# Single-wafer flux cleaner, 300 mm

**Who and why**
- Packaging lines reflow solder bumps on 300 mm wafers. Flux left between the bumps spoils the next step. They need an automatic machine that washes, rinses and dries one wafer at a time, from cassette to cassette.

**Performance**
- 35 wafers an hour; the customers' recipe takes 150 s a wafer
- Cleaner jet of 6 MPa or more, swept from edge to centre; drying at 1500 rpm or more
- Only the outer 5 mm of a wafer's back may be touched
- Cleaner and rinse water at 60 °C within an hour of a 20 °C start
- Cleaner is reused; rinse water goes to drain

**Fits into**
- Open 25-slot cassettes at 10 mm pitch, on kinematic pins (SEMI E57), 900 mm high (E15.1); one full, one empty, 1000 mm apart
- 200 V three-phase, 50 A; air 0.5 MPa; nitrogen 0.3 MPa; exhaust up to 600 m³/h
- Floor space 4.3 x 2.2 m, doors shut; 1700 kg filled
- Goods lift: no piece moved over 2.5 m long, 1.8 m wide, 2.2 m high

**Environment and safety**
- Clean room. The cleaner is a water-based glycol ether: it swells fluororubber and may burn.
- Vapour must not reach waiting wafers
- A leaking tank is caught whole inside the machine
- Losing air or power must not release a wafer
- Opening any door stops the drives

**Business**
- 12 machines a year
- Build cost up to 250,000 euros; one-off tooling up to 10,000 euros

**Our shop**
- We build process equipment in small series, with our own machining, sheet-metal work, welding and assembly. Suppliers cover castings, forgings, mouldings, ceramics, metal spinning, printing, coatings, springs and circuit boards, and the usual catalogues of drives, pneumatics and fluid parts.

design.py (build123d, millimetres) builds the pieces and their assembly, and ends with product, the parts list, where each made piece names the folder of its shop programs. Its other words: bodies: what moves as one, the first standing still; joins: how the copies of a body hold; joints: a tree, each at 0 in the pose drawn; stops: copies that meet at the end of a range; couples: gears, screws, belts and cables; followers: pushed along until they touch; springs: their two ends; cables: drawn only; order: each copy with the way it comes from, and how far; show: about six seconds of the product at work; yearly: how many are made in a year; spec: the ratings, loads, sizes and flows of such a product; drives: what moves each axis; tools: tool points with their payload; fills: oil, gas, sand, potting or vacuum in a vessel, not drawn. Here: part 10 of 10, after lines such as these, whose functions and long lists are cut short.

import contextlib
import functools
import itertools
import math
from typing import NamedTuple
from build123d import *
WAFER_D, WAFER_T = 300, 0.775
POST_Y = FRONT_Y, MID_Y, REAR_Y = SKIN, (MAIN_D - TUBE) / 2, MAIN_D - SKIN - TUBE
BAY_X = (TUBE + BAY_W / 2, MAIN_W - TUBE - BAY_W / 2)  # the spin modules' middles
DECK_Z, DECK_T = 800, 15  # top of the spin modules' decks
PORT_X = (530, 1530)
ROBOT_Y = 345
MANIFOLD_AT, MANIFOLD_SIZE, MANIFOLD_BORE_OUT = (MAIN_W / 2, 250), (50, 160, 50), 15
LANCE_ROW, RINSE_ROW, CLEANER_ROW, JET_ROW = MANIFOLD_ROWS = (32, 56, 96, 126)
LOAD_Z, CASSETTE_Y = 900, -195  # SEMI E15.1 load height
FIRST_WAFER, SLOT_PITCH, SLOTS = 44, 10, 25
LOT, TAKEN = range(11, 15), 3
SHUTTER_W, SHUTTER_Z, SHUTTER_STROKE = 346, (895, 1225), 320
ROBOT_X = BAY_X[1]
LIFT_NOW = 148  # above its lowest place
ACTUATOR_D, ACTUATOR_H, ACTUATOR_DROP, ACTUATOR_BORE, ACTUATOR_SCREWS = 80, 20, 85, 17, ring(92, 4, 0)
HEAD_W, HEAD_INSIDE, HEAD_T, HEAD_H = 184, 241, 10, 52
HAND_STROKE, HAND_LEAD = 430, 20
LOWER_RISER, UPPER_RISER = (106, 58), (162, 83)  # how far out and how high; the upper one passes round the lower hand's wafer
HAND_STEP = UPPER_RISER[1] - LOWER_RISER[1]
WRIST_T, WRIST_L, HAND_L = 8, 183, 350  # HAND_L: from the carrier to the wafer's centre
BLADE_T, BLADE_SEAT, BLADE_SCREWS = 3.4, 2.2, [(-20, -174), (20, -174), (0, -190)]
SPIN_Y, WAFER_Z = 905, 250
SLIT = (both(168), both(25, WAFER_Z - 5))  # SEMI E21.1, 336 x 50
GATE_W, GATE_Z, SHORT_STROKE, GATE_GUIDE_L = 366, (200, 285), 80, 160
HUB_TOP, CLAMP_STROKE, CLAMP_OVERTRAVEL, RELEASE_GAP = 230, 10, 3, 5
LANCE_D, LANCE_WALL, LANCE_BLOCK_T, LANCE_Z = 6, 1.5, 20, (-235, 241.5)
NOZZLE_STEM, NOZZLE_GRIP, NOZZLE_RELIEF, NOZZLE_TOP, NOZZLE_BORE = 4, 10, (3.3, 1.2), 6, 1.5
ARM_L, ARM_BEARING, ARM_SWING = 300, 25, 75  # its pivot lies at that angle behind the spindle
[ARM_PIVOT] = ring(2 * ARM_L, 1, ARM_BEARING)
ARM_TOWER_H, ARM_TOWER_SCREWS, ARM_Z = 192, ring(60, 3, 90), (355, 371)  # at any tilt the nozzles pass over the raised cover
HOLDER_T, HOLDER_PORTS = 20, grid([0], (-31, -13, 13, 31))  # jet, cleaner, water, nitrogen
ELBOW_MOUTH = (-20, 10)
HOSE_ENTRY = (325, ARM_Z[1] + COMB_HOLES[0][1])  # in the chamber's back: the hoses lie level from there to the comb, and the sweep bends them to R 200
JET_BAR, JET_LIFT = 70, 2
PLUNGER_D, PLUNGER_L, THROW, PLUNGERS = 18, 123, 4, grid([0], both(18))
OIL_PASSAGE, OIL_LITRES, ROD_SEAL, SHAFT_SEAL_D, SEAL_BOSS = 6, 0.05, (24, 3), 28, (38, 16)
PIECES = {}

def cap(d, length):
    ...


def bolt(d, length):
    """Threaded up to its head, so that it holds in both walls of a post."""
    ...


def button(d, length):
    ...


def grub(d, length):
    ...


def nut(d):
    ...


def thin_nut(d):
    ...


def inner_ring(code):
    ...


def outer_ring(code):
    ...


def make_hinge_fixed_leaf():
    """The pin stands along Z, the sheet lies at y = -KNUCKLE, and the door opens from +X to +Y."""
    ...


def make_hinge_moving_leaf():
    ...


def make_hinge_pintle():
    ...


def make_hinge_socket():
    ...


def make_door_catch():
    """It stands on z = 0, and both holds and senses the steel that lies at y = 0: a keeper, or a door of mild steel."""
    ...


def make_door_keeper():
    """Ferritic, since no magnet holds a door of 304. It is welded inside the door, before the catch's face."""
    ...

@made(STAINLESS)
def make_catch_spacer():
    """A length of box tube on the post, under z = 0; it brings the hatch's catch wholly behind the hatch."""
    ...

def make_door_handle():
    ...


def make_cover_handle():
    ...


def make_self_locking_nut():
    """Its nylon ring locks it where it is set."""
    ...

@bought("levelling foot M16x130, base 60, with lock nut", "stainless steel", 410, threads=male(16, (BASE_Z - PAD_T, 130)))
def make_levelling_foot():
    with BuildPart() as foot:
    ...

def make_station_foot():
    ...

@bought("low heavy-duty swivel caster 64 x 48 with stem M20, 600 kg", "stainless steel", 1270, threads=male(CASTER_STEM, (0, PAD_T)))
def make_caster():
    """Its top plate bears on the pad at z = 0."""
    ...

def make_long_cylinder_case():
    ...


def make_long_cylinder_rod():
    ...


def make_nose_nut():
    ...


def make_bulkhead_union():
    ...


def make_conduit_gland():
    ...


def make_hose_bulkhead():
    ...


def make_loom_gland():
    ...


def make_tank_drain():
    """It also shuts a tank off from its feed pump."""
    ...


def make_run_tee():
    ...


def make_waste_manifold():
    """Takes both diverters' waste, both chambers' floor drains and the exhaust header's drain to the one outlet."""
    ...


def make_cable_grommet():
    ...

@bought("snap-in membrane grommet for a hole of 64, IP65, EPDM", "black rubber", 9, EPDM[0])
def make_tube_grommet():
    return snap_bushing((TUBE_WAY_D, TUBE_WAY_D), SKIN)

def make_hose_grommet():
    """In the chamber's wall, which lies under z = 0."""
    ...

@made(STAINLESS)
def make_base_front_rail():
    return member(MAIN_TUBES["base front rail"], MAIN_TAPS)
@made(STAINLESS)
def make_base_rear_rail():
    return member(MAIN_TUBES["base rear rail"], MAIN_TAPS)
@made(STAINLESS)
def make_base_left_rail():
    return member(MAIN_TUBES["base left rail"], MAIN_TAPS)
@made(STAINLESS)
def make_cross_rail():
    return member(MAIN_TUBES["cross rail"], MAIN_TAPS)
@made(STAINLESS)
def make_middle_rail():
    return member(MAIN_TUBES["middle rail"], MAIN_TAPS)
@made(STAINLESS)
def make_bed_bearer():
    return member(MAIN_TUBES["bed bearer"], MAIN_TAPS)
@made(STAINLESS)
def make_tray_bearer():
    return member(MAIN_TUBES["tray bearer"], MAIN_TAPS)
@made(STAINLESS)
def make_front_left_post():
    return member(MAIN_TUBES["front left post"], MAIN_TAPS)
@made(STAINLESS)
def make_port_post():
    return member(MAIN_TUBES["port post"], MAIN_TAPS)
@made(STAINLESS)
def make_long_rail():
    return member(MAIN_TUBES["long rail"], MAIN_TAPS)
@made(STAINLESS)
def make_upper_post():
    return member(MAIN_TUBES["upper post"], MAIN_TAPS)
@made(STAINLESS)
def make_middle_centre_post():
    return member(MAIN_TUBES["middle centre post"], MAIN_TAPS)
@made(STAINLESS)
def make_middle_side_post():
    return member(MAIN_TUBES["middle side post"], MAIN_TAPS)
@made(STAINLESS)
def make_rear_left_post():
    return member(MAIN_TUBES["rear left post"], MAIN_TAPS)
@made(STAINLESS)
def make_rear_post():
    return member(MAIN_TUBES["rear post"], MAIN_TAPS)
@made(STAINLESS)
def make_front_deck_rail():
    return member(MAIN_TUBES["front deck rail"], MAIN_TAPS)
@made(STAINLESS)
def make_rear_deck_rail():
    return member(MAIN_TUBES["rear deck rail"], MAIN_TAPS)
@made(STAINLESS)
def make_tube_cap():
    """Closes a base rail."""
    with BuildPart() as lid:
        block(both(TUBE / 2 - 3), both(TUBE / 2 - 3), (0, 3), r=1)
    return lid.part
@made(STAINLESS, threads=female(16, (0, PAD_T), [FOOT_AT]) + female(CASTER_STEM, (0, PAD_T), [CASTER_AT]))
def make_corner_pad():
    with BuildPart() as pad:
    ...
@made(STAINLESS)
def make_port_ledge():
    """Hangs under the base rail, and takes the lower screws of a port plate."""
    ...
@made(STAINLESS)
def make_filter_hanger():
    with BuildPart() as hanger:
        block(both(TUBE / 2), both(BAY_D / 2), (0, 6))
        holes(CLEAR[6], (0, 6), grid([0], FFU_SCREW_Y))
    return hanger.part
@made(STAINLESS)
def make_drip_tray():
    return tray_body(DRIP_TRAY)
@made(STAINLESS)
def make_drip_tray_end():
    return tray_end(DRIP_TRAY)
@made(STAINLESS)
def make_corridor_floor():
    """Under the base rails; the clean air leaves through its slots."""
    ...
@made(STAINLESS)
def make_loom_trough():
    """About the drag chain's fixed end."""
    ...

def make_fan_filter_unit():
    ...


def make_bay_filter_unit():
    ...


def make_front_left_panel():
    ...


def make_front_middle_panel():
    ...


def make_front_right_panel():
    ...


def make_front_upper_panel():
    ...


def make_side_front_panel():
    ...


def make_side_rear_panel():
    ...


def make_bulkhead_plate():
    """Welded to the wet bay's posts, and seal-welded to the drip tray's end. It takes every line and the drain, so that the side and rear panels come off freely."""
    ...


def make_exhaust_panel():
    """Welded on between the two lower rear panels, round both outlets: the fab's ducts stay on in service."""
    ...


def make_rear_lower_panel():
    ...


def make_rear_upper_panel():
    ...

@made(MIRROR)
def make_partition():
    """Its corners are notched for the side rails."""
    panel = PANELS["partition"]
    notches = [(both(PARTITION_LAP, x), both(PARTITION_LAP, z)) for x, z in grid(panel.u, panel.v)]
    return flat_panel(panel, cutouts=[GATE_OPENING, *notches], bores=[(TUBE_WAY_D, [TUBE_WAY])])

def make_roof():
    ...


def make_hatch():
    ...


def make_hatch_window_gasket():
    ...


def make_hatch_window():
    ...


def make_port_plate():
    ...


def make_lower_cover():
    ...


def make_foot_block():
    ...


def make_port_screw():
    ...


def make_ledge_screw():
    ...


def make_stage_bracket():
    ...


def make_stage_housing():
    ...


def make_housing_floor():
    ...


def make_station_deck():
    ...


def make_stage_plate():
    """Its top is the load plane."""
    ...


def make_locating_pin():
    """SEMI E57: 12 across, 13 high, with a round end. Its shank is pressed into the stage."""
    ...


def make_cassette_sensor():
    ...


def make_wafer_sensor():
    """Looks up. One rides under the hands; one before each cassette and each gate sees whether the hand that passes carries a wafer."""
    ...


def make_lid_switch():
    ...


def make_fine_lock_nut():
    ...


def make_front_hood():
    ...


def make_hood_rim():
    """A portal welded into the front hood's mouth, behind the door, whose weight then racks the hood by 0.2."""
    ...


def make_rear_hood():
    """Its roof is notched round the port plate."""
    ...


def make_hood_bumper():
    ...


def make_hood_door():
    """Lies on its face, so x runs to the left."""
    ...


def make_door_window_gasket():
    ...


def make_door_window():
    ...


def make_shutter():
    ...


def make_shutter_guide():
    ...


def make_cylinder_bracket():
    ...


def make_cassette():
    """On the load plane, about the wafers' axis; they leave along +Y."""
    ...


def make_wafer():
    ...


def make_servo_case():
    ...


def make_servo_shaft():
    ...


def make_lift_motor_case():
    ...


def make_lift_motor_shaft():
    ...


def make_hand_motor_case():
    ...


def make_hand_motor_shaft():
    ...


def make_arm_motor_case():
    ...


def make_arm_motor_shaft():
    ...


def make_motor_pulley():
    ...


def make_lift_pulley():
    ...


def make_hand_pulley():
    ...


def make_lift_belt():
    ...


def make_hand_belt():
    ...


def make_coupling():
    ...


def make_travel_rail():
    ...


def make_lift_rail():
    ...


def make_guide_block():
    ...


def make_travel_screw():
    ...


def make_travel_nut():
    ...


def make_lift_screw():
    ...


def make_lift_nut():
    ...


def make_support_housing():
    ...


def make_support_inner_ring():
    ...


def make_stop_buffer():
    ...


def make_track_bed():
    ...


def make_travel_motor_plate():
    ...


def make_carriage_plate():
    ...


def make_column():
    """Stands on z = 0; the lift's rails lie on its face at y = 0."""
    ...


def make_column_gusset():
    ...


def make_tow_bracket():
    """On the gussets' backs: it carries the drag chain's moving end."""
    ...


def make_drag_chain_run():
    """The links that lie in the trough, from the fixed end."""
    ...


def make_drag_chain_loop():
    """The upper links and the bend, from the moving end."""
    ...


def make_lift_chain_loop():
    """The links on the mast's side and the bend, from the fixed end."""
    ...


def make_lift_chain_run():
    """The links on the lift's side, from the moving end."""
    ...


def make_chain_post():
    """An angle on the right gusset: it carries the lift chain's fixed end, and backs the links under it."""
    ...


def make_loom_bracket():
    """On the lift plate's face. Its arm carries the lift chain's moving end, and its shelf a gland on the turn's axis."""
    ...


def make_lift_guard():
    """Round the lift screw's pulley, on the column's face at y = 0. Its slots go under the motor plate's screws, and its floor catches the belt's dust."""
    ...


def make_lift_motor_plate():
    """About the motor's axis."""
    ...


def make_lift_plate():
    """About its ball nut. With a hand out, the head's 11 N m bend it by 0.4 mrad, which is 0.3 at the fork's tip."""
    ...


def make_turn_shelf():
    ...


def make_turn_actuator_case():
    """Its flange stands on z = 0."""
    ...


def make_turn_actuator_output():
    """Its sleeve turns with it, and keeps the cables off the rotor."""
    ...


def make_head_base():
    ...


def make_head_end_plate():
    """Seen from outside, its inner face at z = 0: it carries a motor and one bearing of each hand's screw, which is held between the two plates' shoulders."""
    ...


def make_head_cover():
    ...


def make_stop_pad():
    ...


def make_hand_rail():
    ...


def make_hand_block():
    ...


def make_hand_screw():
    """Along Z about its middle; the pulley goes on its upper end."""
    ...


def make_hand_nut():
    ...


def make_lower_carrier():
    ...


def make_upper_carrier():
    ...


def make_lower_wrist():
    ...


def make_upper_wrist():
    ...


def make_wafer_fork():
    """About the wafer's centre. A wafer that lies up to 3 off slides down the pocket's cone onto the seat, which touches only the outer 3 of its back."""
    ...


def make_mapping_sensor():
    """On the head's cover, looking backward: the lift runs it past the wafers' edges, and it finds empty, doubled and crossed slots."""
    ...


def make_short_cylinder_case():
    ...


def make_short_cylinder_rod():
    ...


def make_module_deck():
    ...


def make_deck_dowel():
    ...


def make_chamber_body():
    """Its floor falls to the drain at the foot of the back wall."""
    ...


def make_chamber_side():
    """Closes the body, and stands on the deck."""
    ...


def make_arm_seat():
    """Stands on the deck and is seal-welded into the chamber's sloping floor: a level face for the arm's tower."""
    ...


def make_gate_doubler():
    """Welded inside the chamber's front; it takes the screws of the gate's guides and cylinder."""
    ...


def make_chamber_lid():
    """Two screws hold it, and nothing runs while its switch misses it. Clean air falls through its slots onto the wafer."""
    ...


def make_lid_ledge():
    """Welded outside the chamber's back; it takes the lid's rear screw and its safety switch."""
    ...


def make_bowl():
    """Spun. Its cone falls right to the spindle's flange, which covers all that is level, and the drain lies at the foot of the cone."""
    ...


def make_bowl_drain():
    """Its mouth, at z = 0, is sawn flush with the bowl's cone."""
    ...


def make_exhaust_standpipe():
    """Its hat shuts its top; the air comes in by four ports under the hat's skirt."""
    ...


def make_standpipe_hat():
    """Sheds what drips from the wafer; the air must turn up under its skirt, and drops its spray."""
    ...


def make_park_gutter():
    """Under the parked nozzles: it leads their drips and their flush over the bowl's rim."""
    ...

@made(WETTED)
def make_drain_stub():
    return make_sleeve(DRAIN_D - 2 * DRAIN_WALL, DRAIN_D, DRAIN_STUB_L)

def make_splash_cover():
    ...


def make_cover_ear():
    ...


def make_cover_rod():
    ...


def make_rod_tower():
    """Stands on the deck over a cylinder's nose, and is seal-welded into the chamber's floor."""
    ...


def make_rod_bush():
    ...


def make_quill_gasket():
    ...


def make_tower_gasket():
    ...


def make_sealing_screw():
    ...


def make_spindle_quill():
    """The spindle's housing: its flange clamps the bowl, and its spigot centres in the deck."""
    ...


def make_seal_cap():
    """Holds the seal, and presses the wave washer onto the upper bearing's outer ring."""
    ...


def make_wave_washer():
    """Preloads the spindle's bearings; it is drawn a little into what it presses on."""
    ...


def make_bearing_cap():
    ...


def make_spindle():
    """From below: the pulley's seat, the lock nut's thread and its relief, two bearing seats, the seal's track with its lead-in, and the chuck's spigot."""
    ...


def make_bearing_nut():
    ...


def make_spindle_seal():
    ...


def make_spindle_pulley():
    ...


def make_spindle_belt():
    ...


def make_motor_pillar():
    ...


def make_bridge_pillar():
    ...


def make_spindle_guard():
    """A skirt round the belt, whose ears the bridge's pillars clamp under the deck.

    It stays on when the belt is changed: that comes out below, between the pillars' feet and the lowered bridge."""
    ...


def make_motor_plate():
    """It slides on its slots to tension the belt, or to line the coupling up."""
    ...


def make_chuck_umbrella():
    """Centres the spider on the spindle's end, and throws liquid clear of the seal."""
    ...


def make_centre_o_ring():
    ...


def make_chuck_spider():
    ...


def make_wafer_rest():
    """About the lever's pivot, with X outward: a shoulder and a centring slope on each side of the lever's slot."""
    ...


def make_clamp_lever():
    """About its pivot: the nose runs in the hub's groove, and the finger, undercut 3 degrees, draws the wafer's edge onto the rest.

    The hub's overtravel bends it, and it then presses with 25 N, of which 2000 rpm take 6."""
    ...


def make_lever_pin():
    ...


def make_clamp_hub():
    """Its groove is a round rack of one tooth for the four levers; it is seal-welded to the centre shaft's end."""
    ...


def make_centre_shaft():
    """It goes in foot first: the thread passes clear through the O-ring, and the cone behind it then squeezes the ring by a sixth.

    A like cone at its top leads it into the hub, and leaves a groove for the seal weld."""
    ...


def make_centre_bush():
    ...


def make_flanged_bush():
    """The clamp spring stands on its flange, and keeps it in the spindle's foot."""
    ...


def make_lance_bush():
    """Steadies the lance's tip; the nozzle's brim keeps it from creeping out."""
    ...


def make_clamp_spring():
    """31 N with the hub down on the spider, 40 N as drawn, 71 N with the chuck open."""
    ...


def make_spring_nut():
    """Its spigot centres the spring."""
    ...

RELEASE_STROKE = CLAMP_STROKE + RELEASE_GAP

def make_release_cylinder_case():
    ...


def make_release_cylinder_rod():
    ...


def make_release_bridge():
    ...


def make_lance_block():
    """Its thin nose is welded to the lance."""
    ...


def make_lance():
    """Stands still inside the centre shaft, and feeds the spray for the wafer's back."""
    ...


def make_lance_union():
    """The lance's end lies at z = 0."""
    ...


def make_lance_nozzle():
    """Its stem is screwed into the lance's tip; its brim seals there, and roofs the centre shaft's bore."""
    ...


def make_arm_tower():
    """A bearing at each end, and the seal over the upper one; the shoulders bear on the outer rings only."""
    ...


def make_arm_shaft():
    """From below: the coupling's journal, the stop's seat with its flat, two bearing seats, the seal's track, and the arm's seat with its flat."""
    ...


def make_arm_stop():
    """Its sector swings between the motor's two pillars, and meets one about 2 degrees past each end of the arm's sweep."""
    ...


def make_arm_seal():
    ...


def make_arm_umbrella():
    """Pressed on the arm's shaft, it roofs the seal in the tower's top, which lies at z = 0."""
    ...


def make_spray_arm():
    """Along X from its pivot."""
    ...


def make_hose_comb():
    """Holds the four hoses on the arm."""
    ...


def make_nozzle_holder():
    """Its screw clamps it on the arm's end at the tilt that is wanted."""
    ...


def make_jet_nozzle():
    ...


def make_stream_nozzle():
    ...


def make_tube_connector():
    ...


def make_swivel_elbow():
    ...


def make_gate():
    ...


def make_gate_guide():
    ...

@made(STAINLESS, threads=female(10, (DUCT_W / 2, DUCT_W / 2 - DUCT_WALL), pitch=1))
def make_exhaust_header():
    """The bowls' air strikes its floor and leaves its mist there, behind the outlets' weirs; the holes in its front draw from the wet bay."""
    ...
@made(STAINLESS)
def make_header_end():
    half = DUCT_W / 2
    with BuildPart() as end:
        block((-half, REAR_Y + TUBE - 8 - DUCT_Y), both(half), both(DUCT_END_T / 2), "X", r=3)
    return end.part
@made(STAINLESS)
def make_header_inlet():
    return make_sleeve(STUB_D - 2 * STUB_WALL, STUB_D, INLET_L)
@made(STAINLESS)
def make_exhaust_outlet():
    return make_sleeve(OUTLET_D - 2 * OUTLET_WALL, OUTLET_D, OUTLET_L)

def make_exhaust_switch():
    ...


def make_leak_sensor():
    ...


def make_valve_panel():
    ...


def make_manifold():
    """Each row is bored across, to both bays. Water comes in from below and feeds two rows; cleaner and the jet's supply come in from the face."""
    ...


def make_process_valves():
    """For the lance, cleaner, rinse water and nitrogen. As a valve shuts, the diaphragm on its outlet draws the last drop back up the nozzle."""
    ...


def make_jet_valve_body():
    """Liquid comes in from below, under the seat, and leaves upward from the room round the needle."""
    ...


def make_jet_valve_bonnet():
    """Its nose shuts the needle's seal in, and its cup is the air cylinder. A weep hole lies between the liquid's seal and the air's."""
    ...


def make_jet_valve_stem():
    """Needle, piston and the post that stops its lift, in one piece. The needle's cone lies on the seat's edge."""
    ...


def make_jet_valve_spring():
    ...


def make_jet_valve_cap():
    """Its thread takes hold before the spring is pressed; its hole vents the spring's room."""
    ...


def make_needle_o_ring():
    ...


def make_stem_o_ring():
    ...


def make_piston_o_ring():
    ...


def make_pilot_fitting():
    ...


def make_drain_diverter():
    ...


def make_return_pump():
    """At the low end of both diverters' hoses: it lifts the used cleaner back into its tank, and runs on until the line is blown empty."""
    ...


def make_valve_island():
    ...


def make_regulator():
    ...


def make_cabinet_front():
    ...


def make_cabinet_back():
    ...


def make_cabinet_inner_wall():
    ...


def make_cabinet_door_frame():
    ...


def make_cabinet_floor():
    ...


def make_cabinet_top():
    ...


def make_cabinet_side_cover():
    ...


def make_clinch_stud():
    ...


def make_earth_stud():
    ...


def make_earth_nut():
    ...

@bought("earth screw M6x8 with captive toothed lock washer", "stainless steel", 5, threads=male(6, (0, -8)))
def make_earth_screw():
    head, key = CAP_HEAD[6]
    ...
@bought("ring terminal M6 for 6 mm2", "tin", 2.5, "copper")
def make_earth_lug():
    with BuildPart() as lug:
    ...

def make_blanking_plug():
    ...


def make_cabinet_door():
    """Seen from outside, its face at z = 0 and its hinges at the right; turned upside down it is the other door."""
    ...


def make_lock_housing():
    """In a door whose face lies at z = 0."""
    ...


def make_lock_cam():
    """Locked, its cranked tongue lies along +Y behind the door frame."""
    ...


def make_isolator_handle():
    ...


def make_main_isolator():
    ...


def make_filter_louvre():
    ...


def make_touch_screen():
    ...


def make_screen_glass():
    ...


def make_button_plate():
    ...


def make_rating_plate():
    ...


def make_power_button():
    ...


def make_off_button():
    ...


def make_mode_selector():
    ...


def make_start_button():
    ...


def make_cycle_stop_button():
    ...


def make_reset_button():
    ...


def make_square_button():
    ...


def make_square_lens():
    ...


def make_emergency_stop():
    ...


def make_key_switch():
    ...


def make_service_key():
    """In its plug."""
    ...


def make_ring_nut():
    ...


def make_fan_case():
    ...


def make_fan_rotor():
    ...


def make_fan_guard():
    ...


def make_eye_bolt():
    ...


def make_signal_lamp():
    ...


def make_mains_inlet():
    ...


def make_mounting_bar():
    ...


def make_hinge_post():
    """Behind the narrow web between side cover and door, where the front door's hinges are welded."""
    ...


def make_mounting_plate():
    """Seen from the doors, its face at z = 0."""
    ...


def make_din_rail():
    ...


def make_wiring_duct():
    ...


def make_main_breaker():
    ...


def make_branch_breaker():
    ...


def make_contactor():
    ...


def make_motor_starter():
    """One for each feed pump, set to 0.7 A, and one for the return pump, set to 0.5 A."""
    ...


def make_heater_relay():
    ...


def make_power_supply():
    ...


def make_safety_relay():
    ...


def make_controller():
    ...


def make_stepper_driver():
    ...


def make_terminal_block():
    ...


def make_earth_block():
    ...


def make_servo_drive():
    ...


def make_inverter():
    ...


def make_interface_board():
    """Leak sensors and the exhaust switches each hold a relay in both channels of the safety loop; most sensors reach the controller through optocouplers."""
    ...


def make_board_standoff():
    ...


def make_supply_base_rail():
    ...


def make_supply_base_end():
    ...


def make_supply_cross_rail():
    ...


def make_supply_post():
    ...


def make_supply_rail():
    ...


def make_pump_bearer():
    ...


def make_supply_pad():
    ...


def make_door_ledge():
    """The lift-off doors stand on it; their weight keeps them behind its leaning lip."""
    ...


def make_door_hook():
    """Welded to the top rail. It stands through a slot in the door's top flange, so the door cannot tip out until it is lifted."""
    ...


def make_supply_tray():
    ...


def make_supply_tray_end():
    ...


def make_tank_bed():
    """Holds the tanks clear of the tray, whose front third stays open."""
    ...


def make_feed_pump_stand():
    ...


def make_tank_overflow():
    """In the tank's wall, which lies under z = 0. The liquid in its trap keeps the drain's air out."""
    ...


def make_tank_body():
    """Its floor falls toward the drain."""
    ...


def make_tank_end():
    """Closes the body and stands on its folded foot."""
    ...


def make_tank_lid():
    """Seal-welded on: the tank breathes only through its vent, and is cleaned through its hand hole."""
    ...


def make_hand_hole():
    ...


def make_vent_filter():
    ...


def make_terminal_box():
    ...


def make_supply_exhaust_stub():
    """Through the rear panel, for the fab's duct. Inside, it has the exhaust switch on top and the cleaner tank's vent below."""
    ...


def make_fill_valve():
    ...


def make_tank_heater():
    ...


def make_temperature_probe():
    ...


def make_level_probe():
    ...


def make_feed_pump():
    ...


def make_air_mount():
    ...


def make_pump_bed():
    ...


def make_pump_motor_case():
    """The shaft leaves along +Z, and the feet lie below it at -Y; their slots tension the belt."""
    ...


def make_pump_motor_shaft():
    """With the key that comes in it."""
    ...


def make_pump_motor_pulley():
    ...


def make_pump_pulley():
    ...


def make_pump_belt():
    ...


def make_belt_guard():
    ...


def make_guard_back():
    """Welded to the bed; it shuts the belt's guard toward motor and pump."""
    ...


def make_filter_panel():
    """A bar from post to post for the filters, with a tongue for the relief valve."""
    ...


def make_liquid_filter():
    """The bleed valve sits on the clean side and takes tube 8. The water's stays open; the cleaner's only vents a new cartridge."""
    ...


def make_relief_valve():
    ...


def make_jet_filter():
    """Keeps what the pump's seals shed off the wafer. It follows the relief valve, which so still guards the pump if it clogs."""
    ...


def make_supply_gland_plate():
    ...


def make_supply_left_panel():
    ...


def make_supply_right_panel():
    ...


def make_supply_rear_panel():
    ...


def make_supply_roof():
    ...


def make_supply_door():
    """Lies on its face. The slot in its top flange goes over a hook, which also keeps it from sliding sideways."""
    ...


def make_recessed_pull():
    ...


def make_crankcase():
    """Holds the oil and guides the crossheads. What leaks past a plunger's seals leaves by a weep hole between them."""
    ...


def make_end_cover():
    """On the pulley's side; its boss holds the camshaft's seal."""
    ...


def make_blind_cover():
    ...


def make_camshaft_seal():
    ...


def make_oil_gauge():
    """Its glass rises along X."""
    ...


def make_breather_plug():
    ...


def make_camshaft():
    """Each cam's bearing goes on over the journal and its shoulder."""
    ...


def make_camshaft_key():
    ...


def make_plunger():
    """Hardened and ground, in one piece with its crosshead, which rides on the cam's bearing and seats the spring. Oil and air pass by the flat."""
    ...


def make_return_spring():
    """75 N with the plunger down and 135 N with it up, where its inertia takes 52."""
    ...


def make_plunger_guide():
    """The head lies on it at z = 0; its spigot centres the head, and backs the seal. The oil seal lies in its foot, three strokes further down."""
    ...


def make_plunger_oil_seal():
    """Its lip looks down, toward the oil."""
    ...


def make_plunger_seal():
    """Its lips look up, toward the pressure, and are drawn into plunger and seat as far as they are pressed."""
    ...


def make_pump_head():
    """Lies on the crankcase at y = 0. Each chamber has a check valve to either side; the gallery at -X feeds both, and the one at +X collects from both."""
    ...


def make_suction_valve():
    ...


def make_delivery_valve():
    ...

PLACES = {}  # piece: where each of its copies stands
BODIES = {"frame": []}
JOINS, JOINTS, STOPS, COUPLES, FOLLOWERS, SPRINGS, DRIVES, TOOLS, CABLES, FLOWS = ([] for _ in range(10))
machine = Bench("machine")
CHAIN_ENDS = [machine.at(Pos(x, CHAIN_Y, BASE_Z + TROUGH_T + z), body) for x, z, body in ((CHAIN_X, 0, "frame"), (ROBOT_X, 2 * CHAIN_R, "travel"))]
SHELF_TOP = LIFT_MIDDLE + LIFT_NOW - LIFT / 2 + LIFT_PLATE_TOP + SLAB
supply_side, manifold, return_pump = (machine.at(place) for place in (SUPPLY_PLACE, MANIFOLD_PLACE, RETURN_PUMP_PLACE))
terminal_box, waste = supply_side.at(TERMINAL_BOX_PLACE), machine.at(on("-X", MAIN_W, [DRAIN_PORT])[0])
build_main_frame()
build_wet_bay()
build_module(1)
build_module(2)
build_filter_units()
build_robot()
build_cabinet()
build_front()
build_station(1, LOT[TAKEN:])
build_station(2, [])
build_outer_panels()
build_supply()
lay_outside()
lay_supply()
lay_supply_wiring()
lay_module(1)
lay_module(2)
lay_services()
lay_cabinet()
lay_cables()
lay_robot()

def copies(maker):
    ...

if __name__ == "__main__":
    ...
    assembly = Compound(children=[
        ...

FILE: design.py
        *copies(make_exhaust_panel),  # Exhaust panel
        *copies(make_bulkhead_plate),  # Bulkhead plate
        *copies(make_hose_bulkhead),  # Hose bulkhead
        *copies(make_waste_manifold),  # Waste manifold
        *copies(make_bulkhead_union),  # Bulkhead union
        *copies(make_conduit_gland),  # Conduit gland
        *copies(make_return_pump),  # Return pump
        *copies(button(4, 10)),  # Button screw M4x10
        *copies(make_exhaust_switch),  # Exhaust switch
        *copies(make_leak_sensor),  # Leak sensor
        *copies(make_valve_panel),  # Valve panel
        *copies(make_process_valves),  # Process valves
        *copies(make_drain_diverter),  # Drain diverter
        *copies(make_valve_island),  # Valve island
        *copies(make_regulator),  # Regulator
        *copies(make_jet_valve_body),  # Jet valve body
        *copies(make_needle_o_ring),  # Needle o ring
        *copies(make_jet_valve_bonnet),  # Jet valve bonnet
        *copies(make_jet_valve_stem),  # Jet valve stem
        *copies(make_stem_o_ring),  # Stem o ring
        *copies(make_piston_o_ring),  # Piston o ring
        *copies(make_jet_valve_spring),  # Jet valve spring
        *copies(make_jet_valve_cap),  # Jet valve cap
        *copies(make_tube_connector),  # Tube connector
        *copies(make_pilot_fitting),  # Pilot fitting
        *copies(cap(4, 30)),  # Cap screw M4x30
        *copies(make_run_tee),  # Run tee
        *copies(cap(6, 12)),  # Cap screw M6x12
        *copies(make_manifold),  # Manifold
        *copies(bolt(6, 100)),  # Hexagon screw M6x100
        *copies(make_module_deck),  # Module deck
        *copies(make_deck_dowel),  # Deck dowel
        *copies(make_chamber_body),  # Chamber body
        *copies(make_chamber_side),  # Chamber side
        *copies(make_gate_doubler),  # Gate doubler
        *copies(make_lid_ledge),  # Lid ledge
        *copies(make_bowl),  # Bowl
        *copies(make_exhaust_standpipe),  # Exhaust standpipe
        *copies(make_bowl_drain),  # Bowl drain
        *copies(make_standpipe_hat),  # Standpipe hat
        *copies(make_rod_tower),  # Rod tower
        *copies(make_arm_seat),  # Arm seat
        *copies(make_park_gutter),  # Park gutter
        *copies(make_spindle_quill),  # Spindle quill
        *copies(make_spindle),  # Spindle
        *copies(outer_ring(6006)),  # Bearing 6006 outer ring
        *copies(inner_ring(6006)),  # Bearing 6006 inner ring
        *copies(make_bearing_nut),  # Bearing nut
        *copies(make_bearing_cap),  # Bearing cap
        *copies(button(4, 16)),  # Button screw M4x16
        *copies(make_wave_washer),  # Wave washer
        *copies(make_seal_cap),  # Seal cap
        *copies(make_spindle_seal),  # Spindle seal
        *copies(make_flanged_bush),  # Flanged bush
        *copies(make_centre_bush),  # Centre bush
        *copies(make_quill_gasket),  # Quill gasket
        *copies(make_sealing_screw),  # Sealing screw
        *copies(make_chuck_umbrella),  # Chuck umbrella
        *copies(make_centre_o_ring),  # Centre o ring
        *copies(make_chuck_spider),  # Chuck spider
        *copies(cap(4, 20)),  # Cap screw M4x20
        *copies(make_centre_shaft),  # Centre shaft
        *copies(make_clamp_hub),  # Clamp hub
        *copies(make_lance_bush),  # Lance bush
        *copies(make_wafer_rest),  # Wafer rest
        *copies(make_clamp_lever),  # Clamp lever
        *copies(make_lever_pin),  # Lever pin
        *copies(cap(3, 16)),  # Cap screw M3x16
        *copies(make_spindle_pulley),  # Spindle pulley
        *copies(grub(5, 8)),  # Set screw M5x8
        *copies(make_motor_pillar),  # Motor pillar
        *copies(make_motor_plate),  # Motor plate
        *copies(make_servo_case),  # Servo case
        *copies(make_servo_shaft),  # Servo shaft
        *copies(cap(5, 16)),  # Cap screw M5x16
        *copies(make_motor_pulley),  # Motor pulley
        *copies(make_spindle_guard),  # Spindle guard
        *copies(make_bridge_pillar),  # Bridge pillar
        *copies(cap(6, 20)),  # Cap screw M6x20
        *copies(make_spindle_belt),  # Spindle belt
        *copies(make_clamp_spring),  # Clamp spring
        *copies(make_spring_nut),  # Spring nut
        *copies(make_fine_lock_nut),  # Fine lock nut
        *copies(make_lance_block),  # Lance block
        *copies(make_lance),  # Lance
        *copies(make_release_bridge),  # Release bridge
        *copies(make_release_cylinder_case),  # Release cylinder case
        *copies(make_release_cylinder_rod),  # Release cylinder rod
        *copies(cap(5, 30)),  # Cap screw M5x30
        *copies(make_lance_nozzle),  # Lance nozzle
        *copies(make_wafer),  # Wafer
        *copies(make_short_cylinder_case),  # Short cylinder case
        *copies(make_short_cylinder_rod),  # Short cylinder rod
        *copies(make_rod_bush),  # Rod bush
        *copies(make_cover_rod),  # Cover rod

        *copies(make_splash_cover),  # Splash cover
        *copies(make_cover_ear),  # Cover ear
        *copies(make_arm_tower),  # Arm tower
        *copies(make_arm_shaft),  # Arm shaft
        *copies(outer_ring(6804)),  # Bearing 6804 outer ring
        *copies(inner_ring(6804)),  # Bearing 6804 inner ring
        *copies(make_arm_seal),  # Arm seal
        *copies(make_tower_gasket),  # Tower gasket
        *copies(make_arm_umbrella),  # Arm umbrella
        *copies(make_arm_stop),  # Arm stop
        *copies(make_coupling),  # Coupling
        *copies(make_arm_motor_case),  # Arm motor case
        *copies(make_arm_motor_shaft),  # Arm motor shaft
        *copies(make_spray_arm),  # Spray arm
        *copies(make_hose_comb),  # Hose comb
        *copies(make_nozzle_holder),  # Nozzle holder
        *copies(cap(6, 30)),  # Cap screw M6x30
        *copies(make_jet_nozzle),  # Jet nozzle
        *copies(make_stream_nozzle),  # Stream nozzle
        *copies(make_swivel_elbow),  # Swivel elbow
        *copies(make_hose_grommet),  # Hose grommet
        *copies(make_lid_switch),  # Lid switch
        *copies(make_chamber_lid),  # Chamber lid
        *copies(button(4, 8)),  # Button screw M4x8
        *copies(make_lance_union),  # Lance union
        *copies(cap(6, 25)),  # Cap screw M6x25
        *copies(make_gate_guide),  # Gate guide
        *copies(make_cylinder_bracket),  # Cylinder bracket
        *copies(make_nose_nut),  # Nose nut
        *copies(thin_nut(8)),  # Thin nut M8
        *copies(make_gate),  # Gate
        *copies(make_wafer_sensor),  # Wafer sensor
        *copies(make_fan_filter_unit),  # Fan filter unit
        *copies(make_bay_filter_unit),  # Bay filter unit
        *copies(make_track_bed),  # Track bed
        *copies(make_guide_block),  # Guide block
        *copies(make_travel_rail),  # Travel rail
        *copies(make_stop_buffer),  # Stop buffer
        *copies(make_travel_screw),  # Travel screw
        *copies(make_travel_nut),  # Travel nut
        *copies(make_support_housing),  # Support housing
        *copies(make_support_inner_ring),  # Support inner ring
        *copies(cap(6, 40)),  # Cap screw M6x40
        *copies(make_travel_motor_plate),  # Travel motor plate
        *copies(make_column),  # Column
        *copies(make_column_gusset),  # Column gusset
        *copies(make_loom_gland),  # Loom gland
        *copies(make_lift_motor_plate),  # Lift motor plate
        *copies(make_lift_motor_case),  # Lift motor case
        *copies(make_lift_motor_shaft),  # Lift motor shaft
        *copies(make_lift_rail),  # Lift rail
        *copies(make_lift_screw),  # Lift screw
        *copies(make_lift_nut),  # Lift nut
        *copies(make_lift_pulley),  # Lift pulley
        *copies(make_lift_belt),  # Lift belt
        *copies(make_lift_guard),  # Lift guard
        *copies(make_carriage_plate),  # Carriage plate
        *copies(make_tow_bracket),  # Tow bracket
        *copies(cap(5, 20)),  # Cap screw M5x20
        *copies(make_lift_plate),  # Lift plate
        *copies(make_loom_bracket),  # Loom bracket
        *copies(make_chain_post),  # Chain post
        *copies(make_lift_chain_loop),  # Lift chain loop
        *copies(make_lift_chain_run),  # Lift chain run
        *copies(make_turn_shelf),  # Turn shelf
        *copies(make_turn_actuator_case),  # Turn actuator case
        *copies(make_turn_actuator_output),  # Turn actuator output
        *copies(make_head_base),  # Head base
        *copies(make_hand_rail),  # Hand rail
        *copies(cap(3, 12)),  # Cap screw M3x12
        *copies(make_hand_block),  # Hand block
        *copies(make_hand_screw),  # Hand screw
        *copies(make_hand_nut),  # Hand nut
        *copies(make_head_end_plate),  # Head end plate
        *copies(outer_ring(608)),  # Bearing 608 outer ring
        *copies(inner_ring(608)),  # Bearing 608 inner ring
        *copies(make_stop_pad),  # Stop pad
        *copies(make_hand_motor_case),  # Hand motor case
        *copies(make_hand_motor_shaft),  # Hand motor shaft
        *copies(make_hand_pulley),  # Hand pulley
        *copies(grub(3, 4)),  # Set screw M3x4
        *copies(make_hand_belt),  # Hand belt
        *copies(make_lower_carrier),  # Lower carrier
        *copies(make_upper_carrier),  # Upper carrier
        *copies(make_head_cover),  # Head cover
        *copies(make_mapping_sensor),  # Mapping sensor
        *copies(make_lower_wrist),  # Lower wrist
        *copies(make_wafer_fork),  # Wafer fork
        *copies(make_upper_wrist),  # Upper wrist
        *copies(make_drag_chain_run),  # Drag chain run
        *copies(make_drag_chain_loop),  # Drag chain loop
        *copies(make_cabinet_floor),  # Cabinet floor
        *copies(make_cabinet_front),  # Cabinet front
        *copies(make_cabinet_back),  # Cabinet back
        *copies(make_cabinet_inner_wall),  # Cabinet inner wall
        *copies(make_mounting_bar),  # Mounting bar
        *copies(make_cabinet_door_frame),  # Cabinet door frame
        *copies(make_hinge_post),  # Hinge post
        *copies(make_cabinet_top),  # Cabinet top
        *copies(nut(12)),  # Nut M12
        *copies(make_hinge_pintle),  # Hinge pintle
        *copies(make_earth_stud),  # Earth stud
        *copies(make_earth_nut),  # Earth nut
        *copies(make_cable_grommet),  # Cable grommet
        *copies(make_mounting_plate),  # Mounting plate
        *copies(make_board_standoff),  # Board standoff
        *copies(make_din_rail),  # Din rail
        *copies(make_wiring_duct),  # Wiring duct
        *copies(make_main_breaker),  # Main breaker
        *copies(make_branch_breaker),  # Branch breaker
        *copies(make_contactor),  # Contactor
        *copies(make_heater_relay),  # Heater relay
        *copies(make_power_supply),  # Power supply
        *copies(make_safety_relay),  # Safety relay
        *copies(make_controller),  # Controller
        *copies(make_stepper_driver),  # Stepper driver
        *copies(make_motor_starter),  # Motor starter
        *copies(make_terminal_block),  # Terminal block
        *copies(make_earth_block),  # Earth block
        *copies(make_servo_drive),  # Servo drive
        *copies(make_inverter),  # Inverter
        *copies(make_interface_board),  # Interface board
        *copies(button(3, 6)),  # Button screw M3x6
        *copies(make_touch_screen),  # Touch screen
        *copies(make_screen_glass),  # Screen glass
        *copies(make_button_plate),  # Button plate
        *copies(make_rating_plate),  # Rating plate
        *copies(make_power_button),  # Power button
        *copies(make_off_button),  # Off button
        *copies(make_mode_selector),  # Mode selector
        *copies(make_start_button),  # Start button
        *copies(make_cycle_stop_button),  # Cycle stop button
        *copies(make_reset_button),  # Reset button
        *copies(make_square_button),  # Square button
        *copies(make_square_lens),  # Square lens
        *copies(make_key_switch),  # Key switch
        *copies(make_service_key),  # Service key
        *copies(make_ring_nut),  # Ring nut
        *copies(make_emergency_stop),  # Emergency stop
        *copies(make_isolator_handle),  # Isolator handle
        *copies(make_main_isolator),  # Main isolator
        *copies(make_fan_case),  # Fan case
        *copies(make_fan_rotor),  # Fan rotor
        *copies(make_fan_guard),  # Fan guard
        *copies(make_eye_bolt),  # Eye bolt
        *copies(make_signal_lamp),  # Signal lamp
        *copies(make_mains_inlet),  # Mains inlet
        *copies(make_door_catch),  # Door catch
        *copies(bolt(6, 55)),  # Hexagon screw M6x55
        *copies(make_cabinet_side_cover),  # Cabinet side cover
        *copies(make_clinch_stud),  # Clinch stud
        *copies(make_blanking_plug),  # Blanking plug
        *copies(make_self_locking_nut),  # Self locking nut
        *copies(make_cabinet_door),  # Cabinet door
        *copies(make_hinge_socket),  # Hinge socket
        *copies(make_lock_housing),  # Lock housing
        *copies(make_lock_cam),  # Lock cam
        *copies(make_filter_louvre),  # Filter louvre
        *copies(make_front_left_panel),  # Front left panel
        *copies(make_front_right_panel),  # Front right panel
        *copies(make_front_upper_panel),  # Front upper panel
        *copies(make_front_middle_panel),  # Front middle panel
        *copies(make_hatch),  # Hatch
        *copies(make_door_keeper),  # Door keeper
        *copies(make_hinge_fixed_leaf),  # Hinge fixed leaf
        *copies(make_hinge_moving_leaf),  # Hinge moving leaf
        *copies(make_hatch_window_gasket),  # Hatch window gasket
        *copies(make_hatch_window),  # Hatch window
        *copies(make_door_handle),  # Door handle
        *copies(make_port_plate),  # Port plate
        *copies(make_stage_bracket),  # Stage bracket
        *copies(make_station_deck),  # Station deck
        *copies(make_stage_plate),  # Stage plate
        *copies(make_locating_pin),  # Locating pin
        *copies(make_cassette_sensor),  # Cassette sensor
        *copies(make_cassette),  # Cassette
        *copies(make_shutter_guide),  # Shutter guide
        *copies(make_long_cylinder_case),  # Long cylinder case
        *copies(make_long_cylinder_rod),  # Long cylinder rod
        *copies(make_shutter),  # Shutter
        *copies(make_stage_housing),  # Stage housing
        *copies(make_housing_floor),  # Housing floor
        *copies(make_rear_hood),  # Rear hood
        *copies(make_front_hood),  # Front hood
        *copies(make_hood_rim),  # Hood rim
        *copies(make_hood_door),  # Hood door
        *copies(make_door_window_gasket),  # Door window gasket
        *copies(make_door_window),  # Door window
        *copies(make_hood_bumper),  # Hood bumper
        *copies(make_lower_cover),  # Lower cover
        *copies(make_cover_handle),  # Cover handle
        *copies(make_foot_block),  # Foot block
        *copies(make_station_foot),  # Station foot
        *copies(make_port_screw),  # Port screw
        *copies(make_ledge_screw),  # Ledge screw
        *copies(make_side_front_panel),  # Side front panel
        *copies(make_side_rear_panel),  # Side rear panel
        *copies(make_rear_lower_panel),  # Rear lower panel
        *copies(make_rear_upper_panel),  # Rear upper panel
        *copies(make_recessed_pull),  # Recessed pull
        *copies(make_roof),  # Roof
        *copies(make_supply_base_rail),  # Supply base rail
        *copies(make_supply_base_end),  # Supply base end
        *copies(make_supply_cross_rail),  # Supply cross rail
        *copies(make_supply_pad),  # Supply pad
        *copies(make_supply_tray),  # Supply tray
        *copies(make_supply_tray_end),  # Supply tray end
        *copies(make_tank_drain),  # Tank drain
        *copies(make_tank_bed),  # Tank bed
        *copies(make_feed_pump_stand),  # Feed pump stand
        *copies(make_supply_post),  # Supply post
        *copies(make_supply_rail),  # Supply rail
        *copies(make_pump_bearer),  # Pump bearer
        *copies(make_door_ledge),  # Door ledge
        *copies(make_door_hook),  # Door hook
        *copies(make_filter_panel),  # Filter panel
        *copies(make_supply_gland_plate),  # Supply gland plate
        *copies(make_supply_left_panel),  # Supply left panel
        *copies(make_supply_right_panel),  # Supply right panel
        *copies(make_supply_roof),  # Supply roof
        *copies(make_liquid_filter),  # Liquid filter
        *copies(make_relief_valve),  # Relief valve
        *copies(make_jet_filter),  # Jet filter
        *copies(make_tank_body),  # Tank body
        *copies(make_tank_end),  # Tank end
        *copies(make_tank_overflow),  # Tank overflow
        *copies(make_tank_lid),  # Tank lid
        *copies(make_hand_hole),  # Hand hole
        *copies(make_fill_valve),  # Fill valve
        *copies(make_temperature_probe),  # Temperature probe
        *copies(make_level_probe),  # Level probe
        *copies(make_tank_heater),  # Tank heater
        *copies(make_vent_filter),  # Vent filter
        *copies(make_feed_pump),  # Feed pump
        *copies(make_air_mount),  # Air mount
        *copies(make_pump_bed),  # Pump bed
        *copies(make_guard_back),  # Guard back
        *copies(make_pump_motor_case),  # Pump motor case
        *copies(make_pump_motor_shaft),  # Pump motor shaft
        *copies(cap(8, 20)),  # Cap screw M8x20
        *copies(make_crankcase),  # Crankcase
        *copies(make_camshaft),  # Camshaft
        *copies(outer_ring(6206)),  # Bearing 6206 outer ring
        *copies(inner_ring(6206)),  # Bearing 6206 inner ring
        *copies(make_blind_cover),  # Blind cover
        *copies(outer_ring(6203)),  # Bearing 6203 outer ring
        *copies(inner_ring(6203)),  # Bearing 6203 inner ring
        *copies(make_end_cover),  # End cover
        *copies(make_camshaft_seal),  # Camshaft seal
        *copies(make_oil_gauge),  # Oil gauge
        *copies(make_breather_plug),  # Breather plug
        *copies(make_plunger),  # Plunger
        *copies(make_return_spring),  # Return spring
        *copies(make_plunger_guide),  # Plunger guide
        *copies(make_plunger_oil_seal),  # Plunger oil seal
        *copies(make_plunger_seal),  # Plunger seal
        *copies(make_pump_head),  # Pump head
        *copies(make_suction_valve),  # Suction valve
        *copies(make_delivery_valve),  # Delivery valve
        *copies(make_camshaft_key),  # Camshaft key
        *copies(make_pump_motor_pulley),  # Pump motor pulley
        *copies(make_pump_pulley),  # Pump pulley
        *copies(make_pump_belt),  # Pump belt
        *copies(make_belt_guard),  # Belt guard
        *copies(make_terminal_box),  # Terminal box
        *copies(make_supply_rear_panel),  # Supply rear panel
        *copies(make_supply_exhaust_stub),  # Supply exhaust stub
        *copies(make_supply_door),  # Supply door
    ])

HAND_Z = SHELF_TOP + ACTUATOR_H + HEAD_T + LOWER_RISER[1] + WRIST_T + BLADE_SEAT
HAND_AHEAD = HAND_L - HAND_STROKE / 2
TO_CHUCK, TO_CASSETTE = SPIN_Y - ROBOT_Y - HAND_AHEAD, ROBOT_Y - CASSETTE_Y - HAND_AHEAD
OVER_SLOT = LOAD_Z + FIRST_WAFER + SLOT_PITCH * LOT[TAKEN - 1] + 3 - HAND_Z
SCENES = [
    (0.6, {"hood door 1": 85, "hood door 2": 85, "hatch": 85}),
    (0.5, {"hood door 1": 0, "hood door 2": 0, "hatch": 0}),
    (0.7, {"gate 2": SHORT_STROKE, "release 2": RELEASE_STROKE, "lift": -HAND_STEP, "cover 1": SHORT_STROKE}),
    (0.7, {"upper hand": TO_CHUCK, "arm 1": 40, "jet valve 1": JET_LIFT}),
    (0.7, {"upper hand": 0, "arm 1": ARM_SWING}),
    (0.2, {"lift": 0}),
    (0.7, {"lower hand": TO_CHUCK, "arm 1": 40}),
    (0.7, {"lower hand": 0, "arm 1": ARM_SWING}),
    (1.4, {"travel": PORT_X[0] - ROBOT_X, "turn": 180, "lift": -LIFT_NOW, "gate 2": 0, "release 2": 0, "shutter 1": SHUTTER_STROKE, "shutter 2": SHUTTER_STROKE,
        "arm 1": 40}),
    (0.7, {"lift": OVER_SLOT, "cover 2": SHORT_STROKE, "jet valve 1": 0}),
    (0.7, {"lower hand": TO_CASSETTE, "jet valve 2": JET_LIFT, "arm 1": 0, "arm 2": 40, "spindle 2": 720}),
]
SHOW = [{"move": {**pose, **dict.fromkeys(("spindle 1", "pump", "fan"), round(720 * sum(scene[0] for scene in SCENES[2:k])))}, "seconds": seconds}
    for k, (seconds, pose) in enumerate(SCENES, 1)]

WETTED_PIECES = (
    "Chamber body", "Chamber side", "Chamber lid", "Bowl", "Exhaust standpipe", "Standpipe hat", "Park gutter", "Drain stub", "Splash cover", "Spindle quill",
    "Chuck umbrella", "Chuck spider", "Wafer rest", "Clamp lever", "Clamp hub", "Lance", "Lance nozzle", "Spray arm", "Nozzle holder", "Hose comb",
    "Gate doubler", "Cover ear", "Cover rod", "Rod tower", "Quill gasket", "Tower gasket", "Arm tower", "Arm shaft", "Centre shaft", "Lance bush", "Lever pin",
    "Rod bush", "Arm umbrella", "Arm seal", "Spindle seal", "Bowl drain", "Arm seat",
    "Centre o ring", "Needle o ring", "Plunger seal", "Manifold", "Jet valve body", "Jet valve stem", "Pump head", "Plunger", "Tank body", "Tank end", "Tank lid")
JET_AT = (BAY_X[0] + ARM_PIVOT[0] + HOLDER_PORTS[0][1], SPIN_Y + ARM_PIVOT[1] - ARM_L)
HOLDER_Z = DECK_Z + sum(ARM_Z) / 2

product = {
    "name": "Wafer flux cleaning system",
    "yearly": 12,

    "pieces": {name: PIECES[name] for name in PLACES},
    "bodies": BODIES,
    "joins": JOINS,
    "joints": JOINTS,
    "stops": STOPS,
    "couples": COUPLES,
    "followers": FOLLOWERS,
    "springs": SPRINGS,
    "drives": DRIVES,
    "tools": TOOLS,
    # Supplies
    #   200 V three-phase, 50 A, from the fab: inlet on the conduit elbow, mains lead to the lockable isolator and the main breaker, then both contactors in series.
    #   Behind them: branch 1, 16 A, to the four servo drives; branch 2, 16 A, to the inverter and the three motor starters; branches 4 and 5 to a heater relay each, 8.7 A.
    #   Ahead of them: branch 3, 16 A, to the filter units and the power supply. Filter units and the 24 V lines leave by fused terminals.
    #   24 V, 10 A, from the power supply: controller, safety relay, interface board, screen, fan, lamps.
    #   Behind a contact of the safety relay each: either stepper driver, the valve islands, the contactors' coils.
    # Loads and inputs
    #   Travel motor: servo drive 1, its own cable. Lift motor and brake: drive 1. Hand motors: drive 2. Turn actuator: drive 3. These by the drag chains.
    #   Spindle motors: servo drive 4. Arm motors: a stepper driver each. A motor cable each, through the rear window.
    #   Pump motor: inverter. Feed pumps: starters 1 and 2. Heaters: a relay each, behind their cut-outs. All by the power conduit and the terminal box.
    #   The controller switches the starters and reads their overload trips; it stops a feed pump and its heater at the tank's low level.
    #   Return pump: starter 3, its own cable through the rear window. Pressure switches of air and nitrogen, wafer sensors at the gates: the valve islands' inputs.
    #   Temperature probes: controller. Level probes, the supply cabinet's leak sensor, door and exhaust switches: interface board. By the signal conduit.
    #   Valve islands, which pilot all cylinders and liquid valves and take in their reed switches: controller, a signal cable each.
    #   Cassette sensors, hood switches, leak sensor, exhaust switch, chamber lid switches: interface board, a lead each. Slide-out sensors: controller, a lead each.
    #   Filter units: branch 3, a cable each up the left side. Screen, buttons, key switch, fan, signal tower: controller, a lead each.
    #   The robot's wafer sensor: interface board; its mapping sensor: controller; both by the drag chains. Fill valves: controller, by the signal conduit.
    #   The three stop buttons and the interface board's relays (doors and lids, two leaks, both exhausts) open the safety relay,
    #   which drops the contactors, the stepper drivers and the valve islands.
    #   Each door and lid switch has two safety outputs besides its signal: chained at the terminals, they lie in the safety relay's two channels ahead of the board.
    # Earth
    #   From the inlet to the earth block, and from there to the drives, the power supply, the cabinet's wall and doors, both frames, the hoods and the tanks.
    "cables": CABLES,
    "fills": [{"in": "Tank body-1", "of": "water-based flux cleaner", "litres": 45}, {"in": "Tank body-2", "of": "water", "litres": 45},
        {"in": "Crankcase-1", "of": "mineral oil", "litres": OIL_LITRES}],
    "order": machine.steps,
    "show": SHOW,
    "spec": {
        "grams": 1290000,
        "size": [3880, None, None],
        "volts": 200,
        "watts": 11000,
        "wafer": WAFER_D,
        "rpm": 2000,
        "bar": JET_BAR,
        "range_c": [20, 70],
        "hot": {"Tank heater-1": 90, "Tank heater-2": 90},
        "wetted": [f"{name}-{k + 1}" for name in WETTED_PIECES for k in range(len(PLACES[name]))],
        "meets": ["pure water", "glycol ether flux cleaner", "N2"],
        "mates": [
            *[[f"Stage plate-{k}", "load port", [x, CASSETTE_Y, LOAD_Z], [0, 0, 1]] for k, x in enumerate(PORT_X, 1)],
            ["Cassette-1", "wafer slots 300", [PORT_X[0], CASSETTE_Y, LOAD_Z + FIRST_WAFER], [0, 0, 1]],
            ["Wafer-1", "wafer 300"],
            *[[f"Wafer fork-{k}", "end effector 300"] for k in (1, 2)],  # under 3.5 thick, and narrower than the gap between the cassette's shelves
            *[[f"Chamber body-{k}", "slit 300", [x, MID_Y, DECK_Z + sum(SLIT[1]) / 2], [0, -1, 0]] for k, x in enumerate(BAY_X, 1)],
            ["Fan filter unit-1", "FFU"],
        ],
        "work": [
            *[{"drive": "pump", "by": "motor", "out": f"plunger {k}", "travel": 2 * THROW, "newtons": 1780, "rated": 8000} for k in (1, 2)],
            *[{"drive": f"release {k}", "by": "fluid", "out": f"clamp {k}", "travel": CLAMP_STROKE, "newtons": 20, "rated": 300} for k in (1, 2)],
        ],
        "loads": [{"in": f"{name}-1", "bar": 80} for name in ("Pump head", "Jet valve body", "Manifold")],
        "flows": [
            *FLOWS,
            {"of": "water", "bar": JET_BAR, "in": [JET_AT[0], JET_AT[1] - ELBOW_MOUTH[0] - 2, DECK_Z + HOSE_ENTRY[1]], "out": [*JET_AT, HOLDER_Z - 34], "bore": 4},
            {"of": "water", "bar": 5.5, "in": [BAY_X[1], SPIN_Y, DECK_Z + LANCE_Z[0] + 2], "out": [BAY_X[1], SPIN_Y, DECK_Z + LANCE_Z[1] + NOZZLE_TOP - 1],
                "bore": 1.4},
            *[{"of": "water", "bar": bar, "in": manifold.spot(0, *inlet), "out": manifold.spot(MANIFOLD_SIZE[0] / 2 - 1, level, MANIFOLD_BORE_OUT), "bore": 4}
                for bar, inlet, level in ((JET_BAR, (JET_ROW, MANIFOLD_SIZE[2] - 1), JET_ROW), (5.5, (CLEANER_ROW, MANIFOLD_SIZE[2] - 1), CLEANER_ROW),
                    (5.5, (1, MANIFOLD_BORE_OUT), RINSE_ROW))],
        ],
    },
}
